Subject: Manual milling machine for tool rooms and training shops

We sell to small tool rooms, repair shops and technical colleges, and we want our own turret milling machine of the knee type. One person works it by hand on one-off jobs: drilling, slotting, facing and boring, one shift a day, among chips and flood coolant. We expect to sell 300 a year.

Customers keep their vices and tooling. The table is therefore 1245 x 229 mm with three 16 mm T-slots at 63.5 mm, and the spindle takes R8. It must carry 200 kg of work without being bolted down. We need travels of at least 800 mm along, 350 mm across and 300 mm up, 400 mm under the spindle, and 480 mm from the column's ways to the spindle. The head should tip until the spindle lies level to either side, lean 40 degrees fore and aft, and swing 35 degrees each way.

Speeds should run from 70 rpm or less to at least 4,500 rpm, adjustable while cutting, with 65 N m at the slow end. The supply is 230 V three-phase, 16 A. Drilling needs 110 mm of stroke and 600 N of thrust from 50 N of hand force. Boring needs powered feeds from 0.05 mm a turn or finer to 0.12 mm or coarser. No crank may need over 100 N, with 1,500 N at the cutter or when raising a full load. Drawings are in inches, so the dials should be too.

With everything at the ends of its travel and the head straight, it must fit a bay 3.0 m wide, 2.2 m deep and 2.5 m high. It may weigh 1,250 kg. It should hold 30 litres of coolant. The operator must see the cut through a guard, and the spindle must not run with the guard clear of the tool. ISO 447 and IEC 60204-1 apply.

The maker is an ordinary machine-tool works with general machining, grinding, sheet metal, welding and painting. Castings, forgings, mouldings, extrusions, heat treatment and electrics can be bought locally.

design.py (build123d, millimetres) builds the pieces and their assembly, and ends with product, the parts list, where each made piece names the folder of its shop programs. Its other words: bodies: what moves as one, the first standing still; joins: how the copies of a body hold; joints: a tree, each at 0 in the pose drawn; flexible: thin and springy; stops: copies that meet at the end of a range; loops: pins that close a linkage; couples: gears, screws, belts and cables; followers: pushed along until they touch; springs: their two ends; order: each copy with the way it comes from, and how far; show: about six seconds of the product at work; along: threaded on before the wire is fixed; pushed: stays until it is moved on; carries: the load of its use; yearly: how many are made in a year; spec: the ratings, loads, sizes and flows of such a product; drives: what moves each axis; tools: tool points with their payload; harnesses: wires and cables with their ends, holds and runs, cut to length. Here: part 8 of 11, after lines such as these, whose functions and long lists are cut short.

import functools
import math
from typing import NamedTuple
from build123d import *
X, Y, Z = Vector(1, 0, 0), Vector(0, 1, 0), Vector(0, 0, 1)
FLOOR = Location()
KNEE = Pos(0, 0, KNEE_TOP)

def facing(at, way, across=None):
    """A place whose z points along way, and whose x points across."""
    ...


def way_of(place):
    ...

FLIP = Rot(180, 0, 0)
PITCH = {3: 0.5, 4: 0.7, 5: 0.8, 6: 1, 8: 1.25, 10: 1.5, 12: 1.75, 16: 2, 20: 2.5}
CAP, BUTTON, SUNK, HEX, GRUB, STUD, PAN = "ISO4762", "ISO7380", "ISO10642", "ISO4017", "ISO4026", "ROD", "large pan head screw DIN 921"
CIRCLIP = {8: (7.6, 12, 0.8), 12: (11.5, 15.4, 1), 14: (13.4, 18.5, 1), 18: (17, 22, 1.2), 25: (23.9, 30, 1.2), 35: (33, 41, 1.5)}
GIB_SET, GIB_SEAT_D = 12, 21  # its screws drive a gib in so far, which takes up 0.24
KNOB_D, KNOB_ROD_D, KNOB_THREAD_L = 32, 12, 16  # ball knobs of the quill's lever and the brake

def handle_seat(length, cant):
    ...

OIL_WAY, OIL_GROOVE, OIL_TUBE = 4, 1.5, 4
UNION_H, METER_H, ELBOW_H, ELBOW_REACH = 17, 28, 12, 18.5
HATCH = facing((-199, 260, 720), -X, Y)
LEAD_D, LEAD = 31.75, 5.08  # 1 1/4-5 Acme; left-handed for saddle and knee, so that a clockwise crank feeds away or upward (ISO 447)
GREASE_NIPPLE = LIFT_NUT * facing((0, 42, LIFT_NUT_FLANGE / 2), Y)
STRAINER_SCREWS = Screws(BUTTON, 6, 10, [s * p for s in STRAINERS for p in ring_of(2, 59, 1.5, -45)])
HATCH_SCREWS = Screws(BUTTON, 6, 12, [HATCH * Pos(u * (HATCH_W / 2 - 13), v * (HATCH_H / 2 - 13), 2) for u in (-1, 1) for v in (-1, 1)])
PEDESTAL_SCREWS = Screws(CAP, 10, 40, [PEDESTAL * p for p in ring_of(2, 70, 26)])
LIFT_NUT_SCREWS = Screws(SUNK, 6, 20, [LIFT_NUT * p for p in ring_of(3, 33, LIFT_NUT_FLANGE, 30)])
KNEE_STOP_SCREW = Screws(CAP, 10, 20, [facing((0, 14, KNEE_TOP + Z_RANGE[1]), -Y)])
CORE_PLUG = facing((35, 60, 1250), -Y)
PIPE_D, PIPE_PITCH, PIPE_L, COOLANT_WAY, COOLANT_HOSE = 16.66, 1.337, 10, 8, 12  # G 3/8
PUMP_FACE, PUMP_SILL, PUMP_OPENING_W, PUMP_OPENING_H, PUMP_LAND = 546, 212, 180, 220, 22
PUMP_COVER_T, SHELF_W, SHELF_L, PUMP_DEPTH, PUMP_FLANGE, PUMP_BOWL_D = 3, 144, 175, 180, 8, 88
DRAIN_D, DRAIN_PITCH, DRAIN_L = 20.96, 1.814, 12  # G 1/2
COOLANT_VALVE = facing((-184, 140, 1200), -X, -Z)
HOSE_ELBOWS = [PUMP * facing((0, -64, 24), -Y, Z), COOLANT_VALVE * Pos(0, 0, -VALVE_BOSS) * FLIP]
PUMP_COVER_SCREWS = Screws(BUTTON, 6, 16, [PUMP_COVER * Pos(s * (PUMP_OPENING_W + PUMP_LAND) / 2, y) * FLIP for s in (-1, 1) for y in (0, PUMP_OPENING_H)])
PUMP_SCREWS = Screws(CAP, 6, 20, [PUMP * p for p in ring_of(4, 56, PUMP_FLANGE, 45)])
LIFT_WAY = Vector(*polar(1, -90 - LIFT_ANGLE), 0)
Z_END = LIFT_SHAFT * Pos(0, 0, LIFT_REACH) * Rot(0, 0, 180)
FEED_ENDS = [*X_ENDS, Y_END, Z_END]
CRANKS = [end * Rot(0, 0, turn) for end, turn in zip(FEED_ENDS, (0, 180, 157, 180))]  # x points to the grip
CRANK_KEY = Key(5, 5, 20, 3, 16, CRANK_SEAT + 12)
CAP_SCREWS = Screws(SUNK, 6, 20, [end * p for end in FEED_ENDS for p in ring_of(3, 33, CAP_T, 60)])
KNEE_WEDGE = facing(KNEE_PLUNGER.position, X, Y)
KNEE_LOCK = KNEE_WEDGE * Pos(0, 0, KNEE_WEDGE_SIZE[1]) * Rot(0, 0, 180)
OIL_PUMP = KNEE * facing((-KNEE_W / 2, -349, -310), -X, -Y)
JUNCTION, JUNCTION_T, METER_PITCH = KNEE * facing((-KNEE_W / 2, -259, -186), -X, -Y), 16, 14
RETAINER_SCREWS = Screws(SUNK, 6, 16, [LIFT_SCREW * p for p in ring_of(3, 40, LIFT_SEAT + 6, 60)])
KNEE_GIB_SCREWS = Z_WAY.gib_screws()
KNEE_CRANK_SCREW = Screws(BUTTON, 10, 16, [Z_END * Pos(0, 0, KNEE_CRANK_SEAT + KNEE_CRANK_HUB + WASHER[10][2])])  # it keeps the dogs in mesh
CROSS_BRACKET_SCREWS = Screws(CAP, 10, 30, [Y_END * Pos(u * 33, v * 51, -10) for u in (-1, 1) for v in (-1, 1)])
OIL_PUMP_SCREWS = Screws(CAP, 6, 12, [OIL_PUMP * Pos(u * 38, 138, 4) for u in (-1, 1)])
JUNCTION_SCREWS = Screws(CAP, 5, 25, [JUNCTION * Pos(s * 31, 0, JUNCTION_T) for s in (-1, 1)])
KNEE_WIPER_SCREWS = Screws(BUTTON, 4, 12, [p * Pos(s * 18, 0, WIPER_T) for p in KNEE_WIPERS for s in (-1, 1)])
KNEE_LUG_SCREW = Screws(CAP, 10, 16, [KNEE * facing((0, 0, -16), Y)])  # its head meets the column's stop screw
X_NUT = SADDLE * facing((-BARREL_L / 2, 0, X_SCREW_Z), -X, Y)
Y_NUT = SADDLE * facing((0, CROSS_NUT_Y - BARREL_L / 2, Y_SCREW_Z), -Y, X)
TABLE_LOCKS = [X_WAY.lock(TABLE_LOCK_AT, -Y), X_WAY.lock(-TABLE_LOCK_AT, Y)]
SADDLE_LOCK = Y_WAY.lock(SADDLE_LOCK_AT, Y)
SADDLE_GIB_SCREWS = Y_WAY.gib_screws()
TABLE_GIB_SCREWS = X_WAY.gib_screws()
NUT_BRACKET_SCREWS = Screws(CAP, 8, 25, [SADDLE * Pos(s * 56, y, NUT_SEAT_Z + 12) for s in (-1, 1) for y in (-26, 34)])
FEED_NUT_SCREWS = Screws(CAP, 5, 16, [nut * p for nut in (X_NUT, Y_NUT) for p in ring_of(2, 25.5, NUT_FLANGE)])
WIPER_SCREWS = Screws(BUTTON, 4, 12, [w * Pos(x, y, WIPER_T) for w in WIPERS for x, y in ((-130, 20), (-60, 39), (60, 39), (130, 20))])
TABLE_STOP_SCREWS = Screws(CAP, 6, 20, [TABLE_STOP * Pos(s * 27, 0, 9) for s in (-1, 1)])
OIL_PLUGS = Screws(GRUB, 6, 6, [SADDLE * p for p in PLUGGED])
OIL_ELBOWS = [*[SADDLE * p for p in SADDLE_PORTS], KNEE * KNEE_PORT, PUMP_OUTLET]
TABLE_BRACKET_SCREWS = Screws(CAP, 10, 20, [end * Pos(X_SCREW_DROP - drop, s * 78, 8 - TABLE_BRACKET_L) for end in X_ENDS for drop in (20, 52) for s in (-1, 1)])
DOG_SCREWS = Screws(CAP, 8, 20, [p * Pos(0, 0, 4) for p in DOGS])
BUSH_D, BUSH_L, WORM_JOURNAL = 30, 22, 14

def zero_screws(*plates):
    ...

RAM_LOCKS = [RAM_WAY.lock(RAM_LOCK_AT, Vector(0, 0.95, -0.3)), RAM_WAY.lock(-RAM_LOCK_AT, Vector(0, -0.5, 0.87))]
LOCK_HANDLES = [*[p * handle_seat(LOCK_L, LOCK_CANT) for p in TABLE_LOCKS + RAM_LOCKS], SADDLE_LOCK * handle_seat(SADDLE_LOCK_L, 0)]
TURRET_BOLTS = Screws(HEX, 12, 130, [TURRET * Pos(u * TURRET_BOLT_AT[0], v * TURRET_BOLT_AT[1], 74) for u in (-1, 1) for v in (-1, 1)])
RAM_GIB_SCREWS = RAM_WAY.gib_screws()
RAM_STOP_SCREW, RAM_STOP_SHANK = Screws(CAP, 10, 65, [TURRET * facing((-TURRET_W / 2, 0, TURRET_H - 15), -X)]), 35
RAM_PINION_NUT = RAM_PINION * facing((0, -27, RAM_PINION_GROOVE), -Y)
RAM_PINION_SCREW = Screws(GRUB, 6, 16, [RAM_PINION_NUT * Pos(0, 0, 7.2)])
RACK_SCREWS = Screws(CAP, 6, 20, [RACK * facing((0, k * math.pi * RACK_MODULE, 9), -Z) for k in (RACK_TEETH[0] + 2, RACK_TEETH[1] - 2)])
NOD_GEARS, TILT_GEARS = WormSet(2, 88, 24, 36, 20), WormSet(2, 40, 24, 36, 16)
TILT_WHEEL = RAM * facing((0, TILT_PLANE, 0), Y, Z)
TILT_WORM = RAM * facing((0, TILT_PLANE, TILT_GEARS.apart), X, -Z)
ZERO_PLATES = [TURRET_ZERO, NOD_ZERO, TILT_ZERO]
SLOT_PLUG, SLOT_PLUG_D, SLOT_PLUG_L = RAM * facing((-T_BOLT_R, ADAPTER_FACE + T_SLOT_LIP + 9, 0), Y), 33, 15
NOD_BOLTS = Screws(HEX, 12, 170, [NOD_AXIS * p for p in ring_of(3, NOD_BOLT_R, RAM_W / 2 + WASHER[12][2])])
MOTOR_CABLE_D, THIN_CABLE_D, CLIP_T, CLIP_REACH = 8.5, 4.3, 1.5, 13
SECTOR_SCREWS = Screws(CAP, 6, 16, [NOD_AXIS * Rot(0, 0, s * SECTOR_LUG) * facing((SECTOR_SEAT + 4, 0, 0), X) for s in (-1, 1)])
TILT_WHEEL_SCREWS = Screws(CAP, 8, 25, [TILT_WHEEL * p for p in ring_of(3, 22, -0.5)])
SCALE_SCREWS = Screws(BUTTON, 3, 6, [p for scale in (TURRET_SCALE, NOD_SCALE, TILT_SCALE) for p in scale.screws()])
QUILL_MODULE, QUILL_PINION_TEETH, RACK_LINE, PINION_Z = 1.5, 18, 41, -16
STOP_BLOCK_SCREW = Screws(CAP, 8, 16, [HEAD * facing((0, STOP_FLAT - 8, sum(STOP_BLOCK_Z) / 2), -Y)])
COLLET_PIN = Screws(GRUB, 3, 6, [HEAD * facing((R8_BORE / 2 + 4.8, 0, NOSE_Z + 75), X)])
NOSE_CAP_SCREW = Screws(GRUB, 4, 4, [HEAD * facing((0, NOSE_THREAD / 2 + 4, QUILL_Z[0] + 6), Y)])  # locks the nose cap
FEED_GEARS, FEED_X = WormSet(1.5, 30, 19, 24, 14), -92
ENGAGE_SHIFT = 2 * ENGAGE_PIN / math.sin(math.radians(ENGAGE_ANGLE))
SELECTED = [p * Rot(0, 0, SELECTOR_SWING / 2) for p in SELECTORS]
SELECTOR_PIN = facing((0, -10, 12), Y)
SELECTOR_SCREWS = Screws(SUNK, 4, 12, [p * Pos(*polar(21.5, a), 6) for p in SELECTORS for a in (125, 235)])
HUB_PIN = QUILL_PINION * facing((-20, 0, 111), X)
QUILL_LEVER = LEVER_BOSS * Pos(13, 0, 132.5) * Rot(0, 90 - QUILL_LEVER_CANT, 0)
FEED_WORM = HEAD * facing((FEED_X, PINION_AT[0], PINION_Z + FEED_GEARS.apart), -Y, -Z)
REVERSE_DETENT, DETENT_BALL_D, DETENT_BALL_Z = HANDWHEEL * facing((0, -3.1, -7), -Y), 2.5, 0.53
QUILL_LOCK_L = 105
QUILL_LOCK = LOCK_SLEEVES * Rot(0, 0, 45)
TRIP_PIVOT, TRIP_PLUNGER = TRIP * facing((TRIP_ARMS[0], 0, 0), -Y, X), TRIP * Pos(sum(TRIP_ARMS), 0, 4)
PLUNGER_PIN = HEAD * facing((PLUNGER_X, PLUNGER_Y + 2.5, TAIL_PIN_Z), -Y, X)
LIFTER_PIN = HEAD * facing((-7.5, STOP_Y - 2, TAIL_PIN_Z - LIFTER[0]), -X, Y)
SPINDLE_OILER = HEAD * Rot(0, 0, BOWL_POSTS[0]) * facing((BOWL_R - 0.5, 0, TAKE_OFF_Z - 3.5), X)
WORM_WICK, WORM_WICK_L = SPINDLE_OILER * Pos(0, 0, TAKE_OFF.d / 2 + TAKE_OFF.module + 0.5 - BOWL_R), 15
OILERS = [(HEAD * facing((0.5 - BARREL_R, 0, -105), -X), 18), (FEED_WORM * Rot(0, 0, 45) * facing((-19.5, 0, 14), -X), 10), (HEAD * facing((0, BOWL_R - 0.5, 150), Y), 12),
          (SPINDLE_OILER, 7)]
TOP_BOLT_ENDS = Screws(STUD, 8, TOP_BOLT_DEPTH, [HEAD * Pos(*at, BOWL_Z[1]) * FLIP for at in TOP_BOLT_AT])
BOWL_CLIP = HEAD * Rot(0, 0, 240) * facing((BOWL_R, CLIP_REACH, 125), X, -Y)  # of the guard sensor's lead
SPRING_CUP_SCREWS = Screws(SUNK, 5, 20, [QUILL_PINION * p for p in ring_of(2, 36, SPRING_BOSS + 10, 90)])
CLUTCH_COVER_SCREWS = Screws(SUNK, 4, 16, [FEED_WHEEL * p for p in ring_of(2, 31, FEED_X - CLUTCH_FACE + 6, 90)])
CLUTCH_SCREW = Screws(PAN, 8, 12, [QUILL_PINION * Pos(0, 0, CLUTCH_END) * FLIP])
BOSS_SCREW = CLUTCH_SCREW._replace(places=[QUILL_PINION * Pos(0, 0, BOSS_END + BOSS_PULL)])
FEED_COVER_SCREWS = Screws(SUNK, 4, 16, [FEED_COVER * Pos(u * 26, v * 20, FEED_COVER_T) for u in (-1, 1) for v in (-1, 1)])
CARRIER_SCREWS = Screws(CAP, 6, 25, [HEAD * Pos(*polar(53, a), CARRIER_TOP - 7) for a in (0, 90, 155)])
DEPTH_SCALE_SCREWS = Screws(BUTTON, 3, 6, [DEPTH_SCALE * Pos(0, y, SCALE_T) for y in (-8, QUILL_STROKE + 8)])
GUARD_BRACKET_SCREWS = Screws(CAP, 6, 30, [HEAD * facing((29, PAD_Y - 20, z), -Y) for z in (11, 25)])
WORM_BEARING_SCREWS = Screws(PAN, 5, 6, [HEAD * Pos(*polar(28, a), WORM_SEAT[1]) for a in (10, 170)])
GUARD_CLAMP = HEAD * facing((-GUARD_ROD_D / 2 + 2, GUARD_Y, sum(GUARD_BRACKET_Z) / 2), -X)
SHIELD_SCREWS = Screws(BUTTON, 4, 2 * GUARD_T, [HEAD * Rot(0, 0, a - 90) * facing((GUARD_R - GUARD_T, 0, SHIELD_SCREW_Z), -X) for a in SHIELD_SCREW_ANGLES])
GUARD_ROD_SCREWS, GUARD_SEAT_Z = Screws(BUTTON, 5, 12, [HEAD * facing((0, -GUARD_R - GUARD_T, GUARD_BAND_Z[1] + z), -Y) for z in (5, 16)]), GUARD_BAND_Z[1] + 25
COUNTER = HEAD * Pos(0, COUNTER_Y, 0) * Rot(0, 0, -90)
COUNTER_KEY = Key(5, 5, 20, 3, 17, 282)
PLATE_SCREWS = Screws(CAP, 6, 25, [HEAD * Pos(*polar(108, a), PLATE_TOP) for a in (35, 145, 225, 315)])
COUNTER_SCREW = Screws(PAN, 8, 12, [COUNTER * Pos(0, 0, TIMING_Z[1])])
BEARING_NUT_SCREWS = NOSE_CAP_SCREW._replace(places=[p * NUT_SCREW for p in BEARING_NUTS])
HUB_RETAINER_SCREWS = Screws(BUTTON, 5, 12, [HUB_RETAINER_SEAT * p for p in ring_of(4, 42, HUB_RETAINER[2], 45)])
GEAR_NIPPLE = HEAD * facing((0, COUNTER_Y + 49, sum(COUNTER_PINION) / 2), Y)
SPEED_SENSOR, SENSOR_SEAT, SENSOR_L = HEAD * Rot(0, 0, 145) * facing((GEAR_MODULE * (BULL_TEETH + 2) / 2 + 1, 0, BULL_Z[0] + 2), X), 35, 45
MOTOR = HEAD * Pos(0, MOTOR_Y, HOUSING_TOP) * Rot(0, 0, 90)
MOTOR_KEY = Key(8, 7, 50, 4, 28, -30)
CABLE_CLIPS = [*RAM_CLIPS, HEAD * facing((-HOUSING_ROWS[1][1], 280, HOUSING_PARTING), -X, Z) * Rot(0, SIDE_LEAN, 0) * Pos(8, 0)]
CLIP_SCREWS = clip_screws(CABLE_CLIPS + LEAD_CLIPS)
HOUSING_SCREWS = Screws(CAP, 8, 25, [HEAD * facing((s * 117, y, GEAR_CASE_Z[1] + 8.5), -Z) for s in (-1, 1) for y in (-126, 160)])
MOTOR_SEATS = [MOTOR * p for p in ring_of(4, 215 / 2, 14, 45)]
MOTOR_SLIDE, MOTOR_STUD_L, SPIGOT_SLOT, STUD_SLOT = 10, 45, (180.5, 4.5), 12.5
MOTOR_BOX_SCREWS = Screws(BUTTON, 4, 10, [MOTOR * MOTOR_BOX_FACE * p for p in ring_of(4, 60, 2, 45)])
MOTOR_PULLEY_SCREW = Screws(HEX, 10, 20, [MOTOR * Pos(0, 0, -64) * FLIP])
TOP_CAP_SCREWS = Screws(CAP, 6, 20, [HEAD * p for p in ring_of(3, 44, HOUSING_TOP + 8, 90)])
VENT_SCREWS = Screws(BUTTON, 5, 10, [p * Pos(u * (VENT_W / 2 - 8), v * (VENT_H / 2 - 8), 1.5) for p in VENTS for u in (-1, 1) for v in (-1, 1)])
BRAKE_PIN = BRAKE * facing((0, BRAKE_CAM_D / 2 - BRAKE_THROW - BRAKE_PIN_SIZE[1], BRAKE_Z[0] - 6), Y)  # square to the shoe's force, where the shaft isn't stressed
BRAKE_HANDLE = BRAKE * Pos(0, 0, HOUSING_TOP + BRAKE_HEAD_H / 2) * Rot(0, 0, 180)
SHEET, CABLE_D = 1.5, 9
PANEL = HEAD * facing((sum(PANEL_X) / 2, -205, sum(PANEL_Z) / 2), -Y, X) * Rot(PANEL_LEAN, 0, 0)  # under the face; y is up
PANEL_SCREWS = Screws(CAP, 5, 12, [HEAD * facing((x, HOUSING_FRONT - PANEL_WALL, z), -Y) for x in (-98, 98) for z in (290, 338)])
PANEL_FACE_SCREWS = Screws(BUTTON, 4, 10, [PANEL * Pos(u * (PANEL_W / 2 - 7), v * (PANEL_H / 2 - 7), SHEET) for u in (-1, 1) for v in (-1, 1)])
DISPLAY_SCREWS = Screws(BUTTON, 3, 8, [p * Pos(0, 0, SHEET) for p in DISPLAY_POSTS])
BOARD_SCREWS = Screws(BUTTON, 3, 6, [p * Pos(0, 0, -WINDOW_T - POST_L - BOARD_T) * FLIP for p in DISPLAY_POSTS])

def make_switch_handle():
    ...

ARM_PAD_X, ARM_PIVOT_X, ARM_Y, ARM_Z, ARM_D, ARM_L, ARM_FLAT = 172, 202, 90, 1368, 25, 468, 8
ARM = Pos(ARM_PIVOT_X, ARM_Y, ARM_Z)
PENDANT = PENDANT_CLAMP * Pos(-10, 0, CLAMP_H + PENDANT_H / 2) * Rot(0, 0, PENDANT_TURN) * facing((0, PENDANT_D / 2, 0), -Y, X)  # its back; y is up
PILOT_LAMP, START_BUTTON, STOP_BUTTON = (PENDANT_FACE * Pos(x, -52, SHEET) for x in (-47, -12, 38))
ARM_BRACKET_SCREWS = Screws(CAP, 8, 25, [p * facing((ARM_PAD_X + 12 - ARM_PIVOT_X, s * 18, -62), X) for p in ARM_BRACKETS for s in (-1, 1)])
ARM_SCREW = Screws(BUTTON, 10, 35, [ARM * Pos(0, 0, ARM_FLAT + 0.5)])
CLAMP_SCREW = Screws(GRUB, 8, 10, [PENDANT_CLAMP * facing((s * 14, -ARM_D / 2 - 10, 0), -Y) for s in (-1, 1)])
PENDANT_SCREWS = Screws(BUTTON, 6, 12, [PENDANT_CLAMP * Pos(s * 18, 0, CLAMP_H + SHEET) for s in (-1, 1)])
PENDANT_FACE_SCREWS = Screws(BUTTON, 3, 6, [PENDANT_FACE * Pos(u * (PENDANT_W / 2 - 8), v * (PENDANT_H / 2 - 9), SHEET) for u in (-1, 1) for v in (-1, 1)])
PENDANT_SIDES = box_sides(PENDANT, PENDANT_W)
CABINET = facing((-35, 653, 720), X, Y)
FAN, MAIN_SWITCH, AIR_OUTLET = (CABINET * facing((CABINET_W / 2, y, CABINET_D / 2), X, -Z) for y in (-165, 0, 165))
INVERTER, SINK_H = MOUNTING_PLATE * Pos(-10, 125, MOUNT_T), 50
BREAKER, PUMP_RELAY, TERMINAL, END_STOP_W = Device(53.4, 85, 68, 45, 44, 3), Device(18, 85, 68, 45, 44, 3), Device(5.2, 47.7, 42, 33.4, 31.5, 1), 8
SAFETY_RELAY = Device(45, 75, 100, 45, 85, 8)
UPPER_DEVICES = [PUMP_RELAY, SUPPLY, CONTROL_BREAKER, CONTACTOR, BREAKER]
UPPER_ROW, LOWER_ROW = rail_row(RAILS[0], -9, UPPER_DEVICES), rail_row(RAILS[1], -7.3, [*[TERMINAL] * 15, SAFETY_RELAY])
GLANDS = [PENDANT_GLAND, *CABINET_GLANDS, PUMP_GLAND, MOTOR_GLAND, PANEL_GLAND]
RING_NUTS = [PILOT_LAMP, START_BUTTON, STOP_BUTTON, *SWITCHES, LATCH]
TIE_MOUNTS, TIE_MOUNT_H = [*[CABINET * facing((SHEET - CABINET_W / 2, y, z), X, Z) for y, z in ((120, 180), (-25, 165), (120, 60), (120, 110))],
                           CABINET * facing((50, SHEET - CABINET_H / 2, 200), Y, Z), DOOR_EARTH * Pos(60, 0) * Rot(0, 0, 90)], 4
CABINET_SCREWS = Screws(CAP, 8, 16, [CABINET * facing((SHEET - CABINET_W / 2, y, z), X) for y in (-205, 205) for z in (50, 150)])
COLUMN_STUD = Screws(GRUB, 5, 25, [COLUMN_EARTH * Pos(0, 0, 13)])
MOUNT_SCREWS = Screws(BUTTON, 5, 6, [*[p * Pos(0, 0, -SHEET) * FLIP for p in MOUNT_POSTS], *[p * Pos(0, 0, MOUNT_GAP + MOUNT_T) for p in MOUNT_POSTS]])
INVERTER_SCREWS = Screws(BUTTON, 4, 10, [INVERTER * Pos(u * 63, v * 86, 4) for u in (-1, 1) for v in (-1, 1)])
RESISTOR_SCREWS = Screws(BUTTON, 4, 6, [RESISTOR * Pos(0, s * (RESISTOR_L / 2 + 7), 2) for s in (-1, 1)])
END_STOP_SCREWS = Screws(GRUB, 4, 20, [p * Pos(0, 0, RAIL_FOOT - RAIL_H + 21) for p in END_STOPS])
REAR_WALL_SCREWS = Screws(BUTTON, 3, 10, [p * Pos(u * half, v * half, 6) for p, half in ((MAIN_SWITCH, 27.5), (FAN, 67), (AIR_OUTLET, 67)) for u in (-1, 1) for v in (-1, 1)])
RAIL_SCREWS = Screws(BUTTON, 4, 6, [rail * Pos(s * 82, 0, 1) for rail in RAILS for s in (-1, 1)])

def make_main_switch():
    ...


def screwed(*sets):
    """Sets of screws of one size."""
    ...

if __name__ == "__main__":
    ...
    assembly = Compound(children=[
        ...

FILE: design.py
        *screwed(END_STOP_SCREWS),  # End stop screw
        MAIN_SWITCH * make_main_switch(),  # Main switch-1
        MAIN_SWITCH * make_switch_handle(),  # Main switch handle-1
        *screwed(REAR_WALL_SCREWS),  # Rear wall screw
    ])


# ======================================================================== Product

IRON, STEEL, FREE_STEEL, MILD_STEEL, SHEET_STEEL = "cast iron GJL-300", "steel C45", "free-cutting steel 11SMnPb30", "mild steel S235", "steel DC01"
STRUCTURAL_STEEL, ALLOY_STEEL, CASE_STEEL, BRONZE = "structural steel S355", "alloy steel 42CrMo4", "case-hardening steel 20MnCr5", "bronze CuSn12"
CAST_ALUMINIUM, ALUMINIUM, SHEET_ALUMINIUM = "aluminium A356", "aluminium 6061-T6", "aluminium 5052-H32"
BLACK, SLATE, DARK, GREY, PALE = "#18181a paint", "#3c3c3e paint", "#505052 paint", "#8c8c8e paint", "#d6d6d4 paint"
GROUND, BLACKENED = "ground steel", "blackened steel"
SPINDLE_MOTOR = "inverter-duty induction motor IEC 100 B5, smooth shell, 2.2 kW, 1730 rpm, 230 V 8.4 A"
WORK_LAMP = "gooseneck machine lamp, LED, 24 V 6 W"
SPEED_POT = "rotary potentiometer 24 mm, 10k linear, M8"
PUSH_BUTTON = "industrial push button 22 mm, momentary, 1 NO"
EMERGENCY_STOP = "one-piece emergency stop, 22 mm, mushroom 40, turn to release, 2 NC"
SELECTOR_SWITCH = "one-piece selector switch, 22 mm, three stay-put positions, 2 NO"
ISOLATOR = "lockable main switch 32 A, 3-pole, plate 64 x 64, flush mounting"
BALL_DETENT = "sprung ball detent screw M4 x 9, 4 to 9 N"
WORM_THRUST = "grooved thrust ball bearing F10-18M, 10 x 18 x 5.5, 2.4 kN"
SPINDLE_DRIVE = "frequency inverter 2.2 kW, 230 V three-phase, 11 A, fan-cooled, 140 x 184 x 158"
COOLANT_COCK = "angle plug valve G 3/8, male to female, quarter turn"
DOOR_LATCH = "quarter-turn latch with a flat lever, plate 28 x 104"


def xyz(v):
    return [round(c, 5) for c in v]


def spot(place, x, y, z):
    return xyz((place * Pos(x, y, z)).position)


def outer(d, pitch, start, end, place=FLOOR):
    """An outside thread along the z of a place in its piece."""
    return {"male": True, "d": d, "pitch": pitch, "from": spot(place, 0, 0, start), "to": spot(place, 0, 0, end)}


CONTROL_THREAD, PORT_THREAD, PIPE_THREAD = outer(22, 1.5, -16, 0), outer(6, 1, -5, 0), outer(PIPE_D, PIPE_PITCH, -PIPE_L, 0)
DRAIN_THREAD = outer(DRAIN_D, DRAIN_PITCH, -DRAIN_L, 0)


def inner(*sizes):
    return {**outer(*sizes), "male": False}


def bush_thread(worm, reach):
    return inner(BUSH_D, 1.5, reach - BUSH_L - 3, reach, worm)


def knob_thread(end):
    return outer(KNOB_ROD_D, PITCH[KNOB_ROD_D], -KNOB_THREAD_L - 3, 0, end)


def pipe_port(frame, place, depth=PIPE_L + 2):
    return inner(PIPE_D, PIPE_PITCH, -depth, 0, frame.inverse() * place)


def drain_port(frame, place, depth):
    return inner(DRAIN_D, DRAIN_PITCH, -depth, 0, frame.inverse() * place)


def made(folder, material, finish, *threads):
    return {"folder": folder, "material": material, "finish": finish, **({"threads": list(threads)} if threads else {})}


def bought(name, material, finish, grams, *threads):
    return {"bought": name, "material": material, "finish": finish, "grams": grams, **({"threads": list(threads)} if threads else {})}


def bought_screw(screws):
    name = f"{screws.kind} M{screws.d}x{screws.length}"
    if screws.kind == PAN:
        return bought(name, STEEL, BLACKENED, {5: 3.3, 8: 16}[screws.d], outer(screws.d, PITCH[screws.d], 0, -screws.length))
    return {"bought": name, "finish": BLACKENED if screws.kind in (CAP, HEX, GRUB) else "zinc steel"}


def bought_brass_tip(screws):
    _, d, length, _ = screws
    return bought(f"set screw M{d} x {length} with a brass tip", STEEL, BLACKENED, round(d * d * length * 0.005, 1), outer(d, PITCH[d], 0, -length))


def bought_key(key):
    return bought(f"parallel key DIN 6885 {'B' if key.square else 'A'} {key.width} x {key.height} x {key.length}", STEEL, "steel", round(key.width * key.height * key.length * 0.0074, 1))


def bought_roll_pin(d, length):
    return bought(f"slotted spring pin, heavy series, {d} x {length}", "spring steel", BLACKENED, round(d * d * length * 0.0038, 1))


def bought_circlip(d):
    groove, outside, t = CIRCLIP[d]
    return {**bought(f"plain retaining ring for a {d} mm shaft", "spring steel", BLACKENED, round((outside ** 2 - groove ** 2) * t * 0.0057, 1)), "flexible": True}


def bought_bearing(number, share=0.7):
    """One ring, with its share of the bearing's mass."""
    special = {7207: ("angular contact bearing 7207, 35 x 72 x 17, 15 deg, P4", 280), 3305: ("double-row angular contact bearing 3305, 25 x 62 x 25.4", 350),
               6807: ("open deep groove ball bearing 6807, 35 x 47 x 7", 30)}
    if number in special:
        return bought(special[number][0], "bearing steel 100Cr6", GROUND, round(share * special[number][1]))
    return {"bought": f"BEARING {number}"}


def each(name, first, last):
    return [f"{name}-{k}" for k in range(first, last + 1)]


def joint(name, kind, on, place, span=None, moves=None, **more):
    """A joint along or about the z of a place; the body that it moves has its name, unless another is given."""
    return {"name": name, "type": kind, "on": on, "moves": moves or name, "at": xyz(place.position), "axis": xyz(way_of(place)),
            **({"range": list(span)} if span else {}), **more}


def stops(name, span, low, high=None):
    return [{"joint": name, "at": at, "between": list(pair)} for at, pair in zip(span, (low, high or low))]


def put(names, way=None, travel=0, **more):
    """A step of the order; way is a direction."""
    step = {"put": [names] if isinstance(names, str) else names, **more}
    if way is not None:
        step.update({"from": xyz(way_of(way) if isinstance(way, Location) else way), "travel": travel})
    return step


def led(names, *moves):
    return put(names, path=[xyz(m) for m in moves])


def group(name, *steps):
    return {"group": name, "steps": list(steps)}


def fit(name, screws, first=1, last=None, via=None, sunk=0, start=1):
    """Steps that put these screws in, numbered from start, one for each way that they come from; via leads on out of a narrow place."""
    ways = {}
    for k, place in list(enumerate(screws.places, start))[first - 1:last]:
        ways.setdefault(tuple(xyz(way_of(place))), []).append(f"{name}-{k}")
    return [led(names, (screws.length + sunk + 12) * Vector(way), via) if via else put(names, way, screws.length + sunk + 2) for way, names in ways.items()]


def bearing(name, k=1):
    return [f"{name} outer ring-{k}", f"{name} inner ring-{k}"]


def seated(name, housing, shaft, k=1):
    return [[ring, seat, "press"] for ring, seat in zip(bearing(name, k), (housing, shaft))]


def dial_steps(k):
    end = FEED_ENDS[k - 1]
    rings = [*["Seat shim-1"] * (k == 1), bearing("Feed bearing", k), *["Dial shim-1"] * (k == 2)]
    return [*[put(ring, end, 140) for ring in rings], put(f"Bearing cap-{k}", end, 130), *fit("Bearing cap screw", CAP_SCREWS, 3 * k - 2, 3 * k),
            put(f"Dial holder-{k}", end, 130), put(f"Dial-{k}", end, 120), put(f"Dial nut-{k}", end, 100), put(f"Crank key-{k}", CRANKS[k - 1] * CRANK_KEY.place, 10)]


def crank_steps(k):
    end = FEED_ENDS[k - 1]
    return [*dial_steps(k), put(f"Ball crank-{k}", end, 50), put(f"Crank nut-{k}", end, 20), put(f"Crank grip-{k}", end, 20)]


def control_steps(names, nut):
    """A 22 mm control goes in from the front, and its ring nut on from behind."""
    place = RING_NUTS[nut - 1]
    return [put(names, place, 50), put(f"Ring nut-{nut}", place * FLIP, 50)]


def selector_steps(k, shaft, travel, dip=0):
    """A crank that reaches past its hole goes through it lower by dip."""
    place = SELECTED[k - 1]
    way_in = led(f"@selector {k}", 9 * way_of(place), -dip * Z, travel * way_of(place)) if dip else put(f"@selector {k}", place, travel)
    return [group(f"selector {k}", put(shaft), put(f"Selector plate-{k}", place, 30), put(f"Selector lever-{k}", place, 20),
                  put(f"Selector pin-{k}", place * SELECTOR_PIN, 25), put([f"Index plunger-{k}", f"Index knob-{k}"], place, 20)),
            way_in, *fit("Selector screw", SELECTOR_SCREWS, 2 * k - 1, 2 * k)]


def zero_steps(k):
    return [put(f"Zero plate-{k}", ZERO_PLATES[k - 1], 25), *fit("Scale screw", zero_screws(ZERO_PLATES[k - 1]), start=7 + 2 * k)]


def gland_steps(k, via):
    return [put(f"Gland-{k}", GLANDS[k - 1], 10), led(f"Gland nut-{k}", -15 * way_of(GLANDS[k - 1]), via)]


def screwed_in(name, place, gears, travel):
    return put(name, place, travel, lead=math.pi * gears.module, at=xyz(place.position))

KNEE_ORDER = [
    put("Column-1"), put("Core plug-1", CORE_PLUG, 15), put(each("Strainer", 1, 2), Z, 50), *fit("Strainer screw", STRAINER_SCREWS),
    put("Pedestal-1", Z, 50), *fit("Pedestal screw", PEDESTAL_SCREWS), put("Elevating nut-1", Z, 80), *fit("Elevating nut screw", LIFT_NUT_SCREWS),
    put("Grease nipple-1", GREASE_NIPPLE, 10),
    group("elevating shaft", put("Elevating shaft-1"), put(bearing("Pinion bearing"), -LIFT_WAY, 50)),
    group("knee", put("Knee-1"), put(bearing("Elevating bearing"), -Z, 330), put("Bearing retainer-1", -Z, 300), *fit("Retainer screw", RETAINER_SCREWS),
          put("Elevating screw-1", -Z, 360), led("Bevel key-1", 6 * LIFT_WAY, 200 * Z), led("Bevel wheel-1", 36 * Z, 300 * Y),
          put("Bevel tab washer-1", Z, 160), put("Bevel nut-1", Z, 160),
          led("Bevel pinion-1", 36 * Z, 21 * X, 130 * Z), put("@elevating shaft", LIFT_WAY, 400), put("Bevel pin-1", Z, 150),
          put("Knee plunger-1", Y, 100), put("Knee wedge-1", KNEE_WEDGE, 70), put("Knee lock screw-1", KNEE_LOCK, 70), put("Knee lock handle-1", -Y, 25),
          *fit("Knee lug screw", KNEE_LUG_SCREW), put(each("Knee wiper", 1, 2), Z, 40), *fit("Wiper screw", KNEE_WIPER_SCREWS, start=9)),
    put("@knee", Z, 950), put("Knee gib-1", Z, 950), *fit("Gib screw", KNEE_GIB_SCREWS, via=100 * X, sunk=GIB_SET), *fit("Knee stop screw", KNEE_STOP_SCREW),
    *dial_steps(4), put("Crank clutch-1", Z_END, 70), put("Knee crank-1", Z_END, 50), put("Knee crank washer-1", Z_END, 10),
    *fit("Knee crank screw", KNEE_CRANK_SCREW), put("Crank grip-4", Z_END, 20),
    put("Oil pump-1", OIL_PUMP, 30), *fit("Oil pump screw", OIL_PUMP_SCREWS), put("Oil junction-1", JUNCTION, 30), *fit("Junction screw", JUNCTION_SCREWS),
    put(["Oil union-1", "Oil elbow-4"], -X, 10), put([*each("Metering unit", 1, 4), "Oil elbow-5"], Z, 10),
]

CHIP_NAMES = ("Chip plate", "Second chip plate", "Third chip plate", "Fourth chip plate", "Top chip plate")

TABLE_ORDER = [
    *[put(f"{name}-1", Z, 20) for name in CHIP_NAMES], put("Saddle-1", -Y, 480), *fit("Oil plug", OIL_PLUGS, 1, 1), put(each("Oil elbow", 1, 3), -X, 10),
    put("Saddle gib-1", -Y, 450), *fit("Gib screw", SADDLE_GIB_SCREWS, start=3, via=-150 * X, sunk=GIB_SET),
    put("Wiper-1", -Y, 200), put("Wiper-2", Y, 20), *fit("Wiper screw", WIPER_SCREWS),
    group("table nut", put("Table nut-1"), put("Oil wick-1", -Z, 10)), group("cross nut", put("Cross nut-1"), put("Oil wick-2", Z, 10)),
    group("feed nuts", put("Nut bracket-1"), *fit("Oil plug", OIL_PLUGS, 2, 3),
          put("@table nut", X_NUT, 100), put("@cross nut", Y_NUT, 60), *fit("Feed nut screw", FEED_NUT_SCREWS)),
    put("@feed nuts", Z, 200), *fit("M8 cap screw", NUT_BRACKET_SCREWS),
    put("Cross screw-1", -Y, 620), put("Cross bracket-1", -Y, 150), *fit("Cross bracket screw", CROSS_BRACKET_SCREWS),
    put(bearing("Feed bearing", 5), -Y, 170), put("Cross inner spacer-1", -Y, 160), put("Cross outer spacer-1", -Y, 160), *crank_steps(3),
    put("Lock plunger-5", SADDLE_LOCK, 150), put("Saddle lock screw-1", SADDLE_LOCK, 140), put("Lock handle-5", LOCK_HANDLES[4], 25),
    put("Table-1", X, 900), put(each("Drain plug", 1, 2), Y, 15), put("Table gib-1", -X, 900), *fit("Gib screw", TABLE_GIB_SCREWS, start=5, sunk=GIB_SET), put("Table screw-1", X, 1400),
    put("Dog nut-1", -X, 120), put("Dog nut-2", X, 120), put(each("Stop dog", 1, 2), -Y, 20), *fit("Dog screw", DOG_SCREWS),
    put("Table bracket-1", X, 150), put("Table bracket-2", -X, 150), *fit("Table bracket screw", TABLE_BRACKET_SCREWS), *crank_steps(1), *crank_steps(2),
    put("Table stop-1", -Y, 30), *fit("M6 cap screw", TABLE_STOP_SCREWS, start=5), put(each("Lock plunger", 1, 2), -Y, 70), put(each("Lock screw", 1, 2), -Y, 70),
    *[put(f"Lock handle-{k}", LOCK_HANDLES[k - 1], 25) for k in (1, 2)],
]

RAM_ORDER = [
    led("Spider-1", -570 * Z, 32 * Y, -400 * X),
    group("turret", put("Turret-1"), put("Turret scale-1", -Z, 60), *fit("Scale screw", SCALE_SCREWS, 1, 2)),
    put("@turret", Z, 60), put(each("Washer", 1, 4), Z, 80), *fit("Turret bolt", TURRET_BOLTS), *zero_steps(1),
    group("ram", put("Ram-1"), put("Ram rack-1", -Z, 30), *fit("M6 cap screw", RACK_SCREWS, start=7), put("Nod scale-1", -Y, 50), *fit("Scale screw", SCALE_SCREWS, 3, 4),
          put("Setting worm-1", Z, 140), put("Worm bush-1", Z, 60), put(each("Cable clip", 1, 6), -X, 20), *fit("Clip screw", CLIP_SCREWS, 1, 6)),
    put("@ram", -Y, 620), put("Ram pinion-1", X, 210), *fit("Ram pinion screw", RAM_PINION_SCREW), put("Ram pinion nut-1", RAM_PINION_NUT, 10),
    put("Ram gib-1", -Y, 480), *fit("Gib screw", RAM_GIB_SCREWS, start=7, sunk=GIB_SET), *fit("Ram stop screw", RAM_STOP_SCREW),
    put(each("Lock plunger", 3, 4), X, 60), put(each("Lock screw", 3, 4), X, 60), *[put(f"Lock handle-{k}", LOCK_HANDLES[k - 1], 22) for k in (3, 4)],
    group("adapter", put("Adapter-1"), put("Nod sector-1", Y, 80), *fit("Sector screw", SECTOR_SCREWS), put("Tilt scale-1", -Y, 30), *fit("Scale screw", SCALE_SCREWS, 5, 6),
          *[put(f"T-bolt-{k}", Y, 220, turn={"at": xyz(TILT_WHEEL.position), "axis": [0, -1, 0], "angle": 225 - 90 * k}) for k in (1, 4, 2, 3)],
          put("Slot plug-1", SLOT_PLUG, 35), *zero_steps(2)),
    put("@adapter", -Y, 200), put("Pivot pin-1", X, 190), put(each("Washer", 5, 7), X, 10), *fit("Nod bolt", NOD_BOLTS),
]

COOLANT_ORDER = [
    group("coolant pump", put("Pump cover-1"), *gland_steps(7, 60 * X), put("Coolant pump-1", Z, PUMP_DEPTH + 10), *fit("M6 cap screw", PUMP_SCREWS),
          put(each("Coolant pump nut", 1, 4), -Z, PUMP_DEPTH), put("Hose elbow-1", HOSE_ELBOWS[0], 20)),
    put("@coolant pump", Y, 200, turn={"at": [0, PUMP_FACE, PUMP_SILL - PUMP_LAND], "axis": xyz(-X), "angle": 90}), *fit("Pump cover screw", PUMP_COVER_SCREWS),
    led("Hose elbow-2", 60 * X, 120 * Y, -480 * Z, -160 * X), put(["Coolant valve-1", "Valve plug-1"], COOLANT_VALVE, 20),
    group("hatch", put("Hatch-1"), put(each("Return socket", 1, 2), X, 10)),
    put("@hatch", HATCH, 45), *fit("Hatch screw", HATCH_SCREWS), put("Return hose-1", HATCH, 20), led("Nozzle-1", -12 * Z, 30 * Y, -100 * X),
]

QUILL_ORDER = [
    group("spindle", put("Spindle-1"), *fit("Collet pin", COLLET_PIN), put(bearing("Nose bearing"), Z, 600), put("Inner spacer-1", Z, 600),
          put("Outer spacer-1", Z, 600), put(bearing("Nose bearing", 2), Z, 560), put("Bearing nut-1", Z, 540), *fit("Locking screw", BEARING_NUT_SCREWS, 1, 1)),
    group("quill", put("Quill-1"), put("@spindle", -Z, 620), put("Nose cap-1", -Z, 40), *fit("Locking screw", NOSE_CAP_SCREW, start=3),
          put(bearing("Tail bearing"), Z, 320), put("Quill felt-1", Z, 300)),
    group("feed worm", put("Feed worm-1"), put("Reverse bevel-2", -Y, 110), put("Reverse clutch-1", -Y, 100), put("Reverse bevel-1", -Y, 80),
          put("Feed worm clip-1", -Y, 70), put("Reverse rod-1", -Y, 100), put("Reverse pin-1", X, 30)),
    group("output shaft", put("Output shaft-1"), put(bearing("Output bearing"), -Z, 30), put("Feed pinion-2", -Z, 20), put("Feed pinion pin-2", Y, 20),
          *[put(f"{size} change gear-2", Z, 60) for size in ("Middle", "Large", "Small")]),
    group("take-off worm", put("Take-off worm-1"), put(bearing("Worm bearing"), -Z, 20), put("Take-off clip-1", -Z, 20)),
    group("feed gears", put("Feed carrier-1"), put("@take-off worm", Z, 40), *fit("Worm bearing screw", WORM_BEARING_SCREWS), put("Input shaft-1", Z, 90),
          put("Feed pinion-1", Z, 30), led("Take-off wheel-1", ENGAGE_SHIFT * X, 40 * Z), put("Engage fork-1", -Y, 50), put("Fork rod-1", X, 80),
          put("Take-off shaft-1", X, 110), put("Take-off bush-1", X, 20), put("Feed pinion pin-1", Z, 20),
          *[put(name, -Z, 50) for name in ("Large change gear-1", "Gear spacer-1", "Small change gear-1", "Gear spacer-2")],
          led("@output shaft", -13 * Z, -40 * X), led("Middle change gear-1", -17 * Z, -50 * Y)),
    group("clutch lever", put("Cam rod-1"), put("Clutch lever-1", Y, 20)),
    group("oil pipe", put("Oil pipe-1"), put("Worm wick-1", WORM_WICK * FLIP, 20)),
    group("head", put("Quill housing-1"), put(each("Tilt dowel", 1, 3), Y, 20), put("Tilt wheel-1", Y, 20), *fit("M8 cap screw", TILT_WHEEL_SCREWS, start=5), *zero_steps(3),
          *[put(f"Oiler-{k}", place, 10) for k, (place, _) in enumerate(OILERS[:3], 1)], put("Quill skirt-1", Z, 130),
          put("Rear lock sleeve-1", -Y, 100), put("Front lock sleeve-1", -Y, 60), put("@quill", -Z, 580), led("Skirt pin-1", 15 * X, 60 * Z),
          put("Quill lock screw-1", -Y, 100), put("Short handle-1", QUILL_LOCK * handle_seat(QUILL_LOCK_L, 0), 22),
          put("Stop block-1", -Y, 50), *fit("Stop block screw", STOP_BLOCK_SCREW), put("Stop lock nut-1", -Y, 50), put("Stop nut-1", -Y, 50),
          put("Depth screw clip-1", -Y, 40), put("Depth screw-1", -Z, 260), put("Plunger spring-1", -Z, 175), put("Trip plunger-1", -Z, 230),
          put("Lifter pin-2", PLUNGER_PIN, 30), put("Lifter pin-1", LIFTER_PIN, 10),
          put("Trip lever-1", -Z, 30), put("Trip pin-1", TRIP_PIVOT * FLIP, 45), put("Depth scale-1", -Y, 20), *fit("Scale screw", DEPTH_SCALE_SCREWS, start=7),
          put("Quill pinion-1", X, 250), put("Clock spring-1", in_place="wound"), put("Spring cup-1", X, 70), *fit("Spring cup screw", SPRING_CUP_SCREWS),
          put("Lever hub-1", X, 40), put("Hub pin-1", HUB_PIN, 45),
          put(bearing("Thrust bearing"), -Y, 150), put("Feed wheel-1", -X, 70), led("Clutch key-1", -5 * Y, -40 * X), put("Clutch cover-1", -X, 50), *fit("Feed cover screw", CLUTCH_COVER_SCREWS),
          put("Feed clutch-1", -X, 60), *[put(name, -X, 50) for name in ("Overload spring-1", "Clutch ring-1", "Clutch clip-1")], *fit("Clutch screw", CLUTCH_SCREW),
          put("Cam rod spring-1", -Y, 25), put("Cam rod clip-1", -Y, 25), put("@clutch lever", -X, 80), put("Lever pivot-1", -Z, 30),
          put("Fork pin-1", Z, 20), put("Fork pin-2", -Z, 20),
          screwed_in("@feed worm", FEED_WORM, FEED_GEARS, 150), put("Feed cap-1", -Y, 120), put("@feed gears", Z, 380), *fit("Long M6 cap screw", CARRIER_SCREWS),
          put("@oil pipe", SPINDLE_OILER, 85), put("Oiler-4", SPINDLE_OILER, 10), put(["Reverse detent-1", "Detent ball-1"], REVERSE_DETENT, 60),
          put("Rate fork-1", -X, 40), put("Feed cover-1", -X, 10), *fit("Feed cover screw", FEED_COVER_SCREWS, start=3),
          *selector_steps(2, "Engage shaft-1", 40), *selector_steps(3, "Rate shaft-1", 25)),
    put("@head", -Y, 180), put(each("Washer", 8, 11), -Y, 110), put(each("Head nut", 1, 4), -Y, 110),
    put("Handwheel-1", -Y, 80), led(["Handwheel detent-1", "Detent ball-2"], 44 * X, -80 * Y), put("Short handle-2", -Y, 15),
    screwed_in("Setting worm-2", TILT_WORM, TILT_GEARS, 135), put("Worm bush-2", X, 60),
    group("quill lever", put("Lever boss-1"), put("Drive pin-1", -X, 20), put("Quill lever-1", QUILL_LEVER, 30), put("Ball knob-1", QUILL_LEVER, 20)),
    put("@quill lever", X, 40), put("Boss spring-1", X, 20), *fit("Clutch screw", BOSS_SCREW, start=2),
]

DRIVE_ORDER = [
    put(each("Housing dowel", 1, 2), Z, 20), group("gear housing", put("Gear housing-1"), *fit("Top bolt", TOP_BOLT_ENDS)), put("@gear housing", Z, 260),
    *[led(f"Top nut-{k}", -13 * Z, 60 * way) for k, way in enumerate((X, -X, -Y), 1)], put(each("Housing dowel", 3, 4), Z, 20), put("Grease nipple-2", GEAR_NIPPLE, 10),
    group("gear sleeve", put("Gear sleeve-1"), put(bearing("Hub bearing"), Z, 40), put(bearing("Hub bearing", 2), Z, 30), put("Sleeve clip-1", Z, 10)),
    group("bull gear", put("Spline hub-1"), put("Bull key-1", X, 10), put("Bull gear-1", -Z, 100), put("@gear sleeve", -Z, 80),
          put("Hub tab washer-1", -Z, 50), put("Hub nut-1", -Z, 50)),
    group("countershaft", put("Countershaft-1"), put(bearing("Lower counter bearing"), -Z, 20), put(bearing("Upper counter bearing"), Z, 55)),
    put("@bull gear", Z, 270), *selector_steps(1, "Range shaft-1", 90, dip=5), led("@countershaft", 12 * Z, 6 * Y, 80 * Z),
    put("Speed sensor-1", SPEED_SENSOR, 40), put("Speed sensor nut-1", SPEED_SENSOR, 15),
    group("plate", put("Housing plate-1"), put(bearing("Hub bearing", 3), -Z, 20), put("Hub retainer-1", -Z, 10), *fit("Button screw", HUB_RETAINER_SCREWS, start=3),
          put("Pulley hub-1", -Z, 220), put([*each("Housing dowel", 5, 6), "Brake anchor-1"], Z, 20)),
    put("@plate", Z, 180), *fit("Long M6 cap screw", PLATE_SCREWS, start=4),
    put("Counter key-1", COUNTER * COUNTER_KEY.place, 10), put("Counter pulley-1", Z, 200), *fit("Counter screw", COUNTER_SCREW), put("Timing belt-1", Z, 200),
    put("Hub key-1", X, 10), put("Timing pulley-1", Z, 200), put("Hub key-2", X, 10), put("Spindle pulley-1", Z, 120),
    group("brake shoe", put("Brake shoe-1"), put("Brake lining-1", X, 10)), put("@brake shoe", Z, 110), put("Brake clip-1", Z, 80),
    put("Belt housing-1", Z, 210), *fit("M8 cap screw", HOUSING_SCREWS, 1, 2, -80 * X, start=8), *fit("M8 cap screw", HOUSING_SCREWS, 3, 4, 80 * X, start=8),
    led("Brake shaft clip-1", -45 * Z, -100 * X), led("Brake spring-1", -90 * Z, -25 * X, 50 * Y, 42 * Z, -80 * X), led("Brake cam-1", -28 * Z, 55 * Y, 20 * Z, -100 * X),
    put("Brake shaft-1", Z, 210), led("Brake pin-1", 30 * way_of(BRAKE_PIN), -100 * X), put("Brake handle-1", Plane(BRAKE_HANDLE).x_dir, 35), put("Brake pin-2", Z, 30),
    put("Ball knob-2", -Z, 20), put("Brake stop-1", Z, 25),
    group("motor", put(["Motor-1", "Motor cowl-1", "Motor shaft-1"]), put("Motor key-1", MOTOR * MOTOR_KEY.place, 10), put("Motor pulley-1", -Z, 70),
          put("Pulley washer-1", -Z, 10), *fit("Motor pulley screw", MOTOR_PULLEY_SCREW)),
    *[led(f"Motor stud-{k}", -(MOTOR_STUD_L + 2) * Z, -80 * Plane(p).x_dir, 100 * Z) for k, p in enumerate(MOTOR_SEATS, 1)], put("@motor", Z, 90), *gland_steps(8, -80 * X),
    *[led(f"{name}-{k}", lift * Z, 60 * Plane(p).x_dir) for name, start, lift in (("Washer", 12, 15.5), ("Motor nut", 1, 13)) for k, p in enumerate(MOTOR_SEATS, start)],
    put("Drive belt-1", in_place="wound"),  # led in at a vent, looped over the hub through the top cap's bore, and laid on with the motor slid forward
    put(bearing("Top bearing"), Z, 30), put("Bearing nut-2", Z, 15), *fit("Locking screw", BEARING_NUT_SCREWS, 2, 2), put("Top cap-1", Z, 40), *fit("M6 cap screw", TOP_CAP_SCREWS, start=9),
    put("Vent cover-1", X, 20), put("Vent cover-2", -X, 20), *fit("Vent screw", VENT_SCREWS),
    group("drawbar", put("Drawbar-1"), put("Drawbar head-1", Z, 45), put("Drawbar pin-1", X, 25)), put("Collet-1", -Z, 110), put("@drawbar", Z, 680),
    group("guard bracket", put("Guard bracket-1"), put("Guard sensor-1", Y, 10), led("Sensor nut-1", 15 * Y, -20 * Z)),
    put("@guard bracket", -Y, 40), *fit("Guard bracket screw", GUARD_BRACKET_SCREWS),
    group("guard", put("Guard band-1"), put("Guard rod-1", Y, 20), *fit("Button screw", GUARD_ROD_SCREWS), put("Shield-1", -Z, 30), *fit("Shield screw", SHIELD_SCREWS)),
    put("@guard", -Z, 125), put("Guard thumb screw-1", GUARD_CLAMP, 15), put(["Lamp neck-1", "Lamp head-1", "Lamp lens-1"], -X, 20),
]

RAIL_UNITS = dict(zip(("Pump relay-1", "Power supply-1", "Control breaker-1", "Contactor-1", "Breaker-1"), zip(UPPER_ROW[1:], UPPER_DEVICES)))
RAIL_TERMINALS = {name: (place, TERMINAL) for name, place in zip([*each("Terminal", 1, 12), *each("Earth terminal", 1, 3)], LOWER_ROW[1:])}
RAIL_TERMINALS["Safety relay-1"] = (LOWER_ROW[-2], SAFETY_RELAY)

ELECTRIC_ORDER = [
    put("Panel housing-1", -Y, 20), *fit("Panel screw", PANEL_SCREWS), put(["Gland-9", *each("Lead gland", 1, 3)], Y, 10),
    put("Cable clip-7", -X, 10), put(each("Lead clip", 1, 2), -Z, 10), put("Lead clip-3", BOWL_CLIP, 10), *fit("Clip screw", CLIP_SCREWS, 7, 10),
    group("panel face", put("Panel face-1"), put("Display window-1", PANEL * FLIP, 10), put(each("Display post", 1, 4), PANEL * FLIP, 10),
          *fit("Display screw", DISPLAY_SCREWS), put("Display board-1", PANEL * FLIP, 20), *fit("Board screw", BOARD_SCREWS),
          put(["Potentiometer-1", "Potentiometer shaft-1"], PANEL * FLIP, 25), put("Potentiometer nut-1", PANEL, 25), put("Speed knob-1", PANEL, 20),
          *control_steps(["Switch-4", "Switch handle-4"], 7)),
    put("Arm bracket-1", X, 20), put("Arm bracket-2", -X, 20), *fit("M8 cap screw", ARM_BRACKET_SCREWS, start=12),
    group("pendant arm", put("Pendant arm-1"), put("Arm stop-1", -Z, 15)), put("@pendant arm", Z, 20), put("Arm washer-1", Z, 10), *fit("Arm screw", ARM_SCREW),
    put("Pendant clamp-1", X, 270), *fit("Clamp screw", CLAMP_SCREW),
    *[group(f"pendant side {k}", put(f"Pendant side-{k}"), put(each("Clinch nut", 2 * k - 1, 2 * k), PENDANT * FLIP, 5)) for k in (1, 2)],
    group("pendant case", put("Pendant case-1"), *[put(f"@pendant side {k}", side * FLIP, 20) for k, side in enumerate(PENDANT_SIDES, 1)]),
    put("@pendant case", Z, 20), *fit("Pendant screw", PENDANT_SCREWS), *gland_steps(1, 200 * way_of(PENDANT) - 30 * X),
    group("pendant face", put("Pendant face-1"), *control_steps("Pilot lamp-1", 1), *control_steps(["Start button-1", "Start cap-1"], 2),
          put("Stop collar-1", STOP_BUTTON, 10), *control_steps(["Stop button-1", "Stop head-1"], 3),
          *[step for k in (1, 2, 3) for step in control_steps([f"Switch-{k}", f"Switch handle-{k}"], 3 + k)]),
    group("mounting plate", put("Mounting plate-1"), put(["Inverter-1", "Inverter sink-1"], X, 20), *fit("M4 button screw", INVERTER_SCREWS, start=9), put(each("Rail", 1, 2), X, 20),
          put("Brake resistor-1", X, 20), *fit("Rail screw", RESISTOR_SCREWS, start=5),
          *fit("Rail screw", RAIL_SCREWS), *[put(name, Y, 230) for name in ("End stop-1", *RAIL_UNITS, "End stop-2", "End stop-3", *RAIL_TERMINALS, "End stop-4")],
          *fit("End stop screw", END_STOP_SCREWS)),
    group("rear wall", put("Cabinet rear-1"), put(each("Clinch nut", 5, 16), -Y, 5), put(each("Hinge pin half", 1, 2), Y, 20)),
    group("front wall", put("Cabinet front-1"), put(each("Interlock stud", 1, 2), Y, 20)),
    group("cabinet", put("Cabinet-1"), put("@front wall", -Y, 20), put("@rear wall", Y, 20), put(each("Mount post", 1, 4), X, 230), *fit("Mount screw", MOUNT_SCREWS, 1, 4),
          put("@mounting plate", X, 230), *fit("Mount screw", MOUNT_SCREWS, 5, 8), *[step for k in range(2, 7) for step in gland_steps(k, 220 * X)],
          *[led(f"Tie mount-{k}", 30 * way_of(place), 220 * X) for k, place in enumerate(TIE_MOUNTS[:5], 1)],
          led("Door switch-1", 20 * Y, 60 * X), led(each("Interlock nut", 1, 2), 20 * Y, 60 * X),
          put(["Main switch-1", "Main switch handle-1", "Filter fan-1"], Y, 70), *fit("Rear wall screw", REAR_WALL_SCREWS, 1, 8)),
    *fit("Column earth stud", COLUMN_STUD), put("@cabinet", Y, 60), *fit("Cabinet screw", CABINET_SCREWS, via=200 * X + 15 * Y),
    group("door", put("Cabinet door-1"), put(each("Hinge socket half", 1, 2), Y, 20), put(["Door earth stud-1", *each("Interlock stud", 3, 4)], -X, 15),
          put("Door seal-1", -X, 20), put("Tie mount-6", -X, 10), put("Door magnet-1", -X, 20), put(each("Interlock nut", 3, 4), -X, 30),
          *control_steps(["Latch-1", "Latch handle-1"], 8), put("Earth nut-3", -X, 15), put("Earth nut-4", -X, 15)),
    *[led(f"Earth nut-{k}", 20 * Y, 200 * X) for k in (1, 2)], led("@door", 21 * Z, 60 * X),
    *[led(name, -60 * X, 10 * Y, 194 * Z, 310 * Y) for name in ("Latch cam-1", "Latch screw-1")],
    put("Outlet filter-1", Y, 70), *fit("Rear wall screw", REAR_WALL_SCREWS, 9, 12),
    put("@panel face", PANEL, 60), *fit("M4 button screw", PANEL_FACE_SCREWS, start=5),
    put("@pendant face", PENDANT, 60), *fit("Pendant face screw", PENDANT_FACE_SCREWS), put("Motor box lid-1", -X, 20), *fit("M4 button screw", MOTOR_BOX_SCREWS),
]

SELECTOR_NAMES = ("range", "feed", "rate")
SWITCH_NAMES = ("lamp switch", "coolant switch", "run switch", "direction switch")
LOCKS = {"knee lock": ("knee", KNEE_LOCK), "saddle lock": ("saddle", SADDLE_LOCK), "left table lock": ("saddle", TABLE_LOCKS[0]),
         "right table lock": ("saddle", TABLE_LOCKS[1]), "front ram lock": ("turret", RAM_LOCKS[0]), "rear ram lock": ("turret", RAM_LOCKS[1]),
         "quill lock": ("head", QUILL_LOCK)}
FEED_TURNS, LEVER_TURNS = 360 / LEAD, 360 / (math.pi * QUILL_MODULE * QUILL_PINION_TEETH)  # degrees of a crank, and of the quill's lever, to the millimetre
UNDER_ARM = ARM * Pos(0, 0, -(ARM_D + CABLE_D) / 2 - 0.2)


def wire_end(on, places, by="ferrule"):
    """places gives each pin's mouth; the wires leave along their z."""
    first, middle = next(iter(places.values())), sum((p.position for p in places.values()), Vector()) / len(places)
    return {"on": on, "by": by, "at": xyz(middle), "out": xyz(way_of(first)), "row": xyz(Plane(first).x_dir), "pins": {str(k): xyz(p.position) for k, p in places.items()}}


def clamps(on, place, count, pitch, by="ferrule"):
    return wire_end(on, {k + 1: place * Pos((k - (count - 1) / 2) * pitch, 0) for k in range(count)}, by)


def rail_end(on, side, *poles):
    place, device = (RAIL_UNITS | RAIL_TERMINALS)[on]
    return wire_end(on, {pole: place * device.mouth(side, pole) for pole in poles or [1]})


def inverter_end(x, z, count, pitch):
    return clamps("Inverter-1" if z > SINK_H else "Inverter sink-1", INVERTER * facing((x, -80, z), -Y, X), count, pitch)


def control_end(on, place, count=2, depth=45):
    return clamps(on, place * Pos(0, 0, -depth) * FLIP, count, 12 / count)


def lug(on, place):
    return {"on": on, "by": "ring M5", "at": xyz(place.position), "out": xyz(Plane(place).x_dir), "row": xyz(way_of(place))}


def stripped(place):
    return {"by": "strip", "at": xyz(place.position), "along": xyz(way_of(place))}


def run(frame, *via, **more):
    """A run whose points are given in a frame."""
    return {"via": [spot(frame, *v) if isinstance(v, tuple) else v for v in via], **more}


def dressed(start, *via, **more):
    """Wires that are bent by hand along points in the cabinet, and cut to suit."""
    return run(CABINET, start, 0, *via, dressed=True, **more)


def cores(kind, d, start, end, nets, colours, amps):
    return {"kind": kind, "d": d, "from": start, "to": end, "cores": [[net, str(k), str(k), colour, amps * (net != "PE")] for k, (net, colour) in enumerate(zip(nets, colours), 1)]}


def phases(stage, start, end, first=(1, 1), count=3, amps=12):
    """Wires of the three phases, from pin to pin."""
    return [[f"{stage}L{k + 1}", f"{start}.{first[0] + k}", f"{end}.{first[1] + k}", "2.5 mm2 black", amps] for k in range(count)]

def oil_line(name, after, union, place, height, elbow, length, *points):
    """From a union on the junction to an elbow; the points are in the knee's frame."""
    mouths = {union: place * Pos(0, 0, height), f"Oil elbow-{elbow}": OIL_ELBOWS[elbow - 1] * facing((ELBOW_REACH, 0, ELBOW_H), X)}
    ends = {end: {"on": on, "by": "fitting", "at": xyz(p.position), "out": xyz(way_of(p))} for end, (on, p) in zip(("union", "elbow"), mouths.items())}
    return {"name": name, "after": after, "ends": ends, "runs": [run(KNEE, "union", length, *points, "elbow")],
            "cables": [{"kind": f"PU hose {OIL_TUBE}x2.5", "d": OIL_TUBE, "from": "union", "to": "elbow"}]}


def gland_hold(k, name="Gland", places=GLANDS):
    return {"by": f"{name}-{k}", "at": spot(places[k - 1], 0, 0, 9), "along": xyz(way_of(places[k - 1]))}


def clip_hold(k, name="Cable clip", places=CABLE_CLIPS, d=MOTOR_CABLE_D):
    return {"by": f"{name}-{k}", "at": spot(places[k - 1], 0, 0, d / 2 + CLIP_T), "along": xyz(Plane(places[k - 1]).y_dir)}


def tie_hold(k, d):
    return {"tie": f"Tie mount-{k}", "at": spot(TIE_MOUNTS[k - 1], 0, 0, TIE_MOUNT_H + d / 2 + 0.2), "along": xyz(Plane(TIE_MOUNTS[k - 1]).y_dir)}


def earth_wire(name, after, rail, far, *runs, **holds):
    return {"name": name, "after": after, "ends": {"rail": rail, "far": far}, "holds": holds, "runs": list(runs), "wires": [["PE", "rail.1", "far.1", EARTH_WIRE]]}


def board_end(k):
    return {"board": "Display board-1", "ref": f"J{k}", "out": xyz(X)}
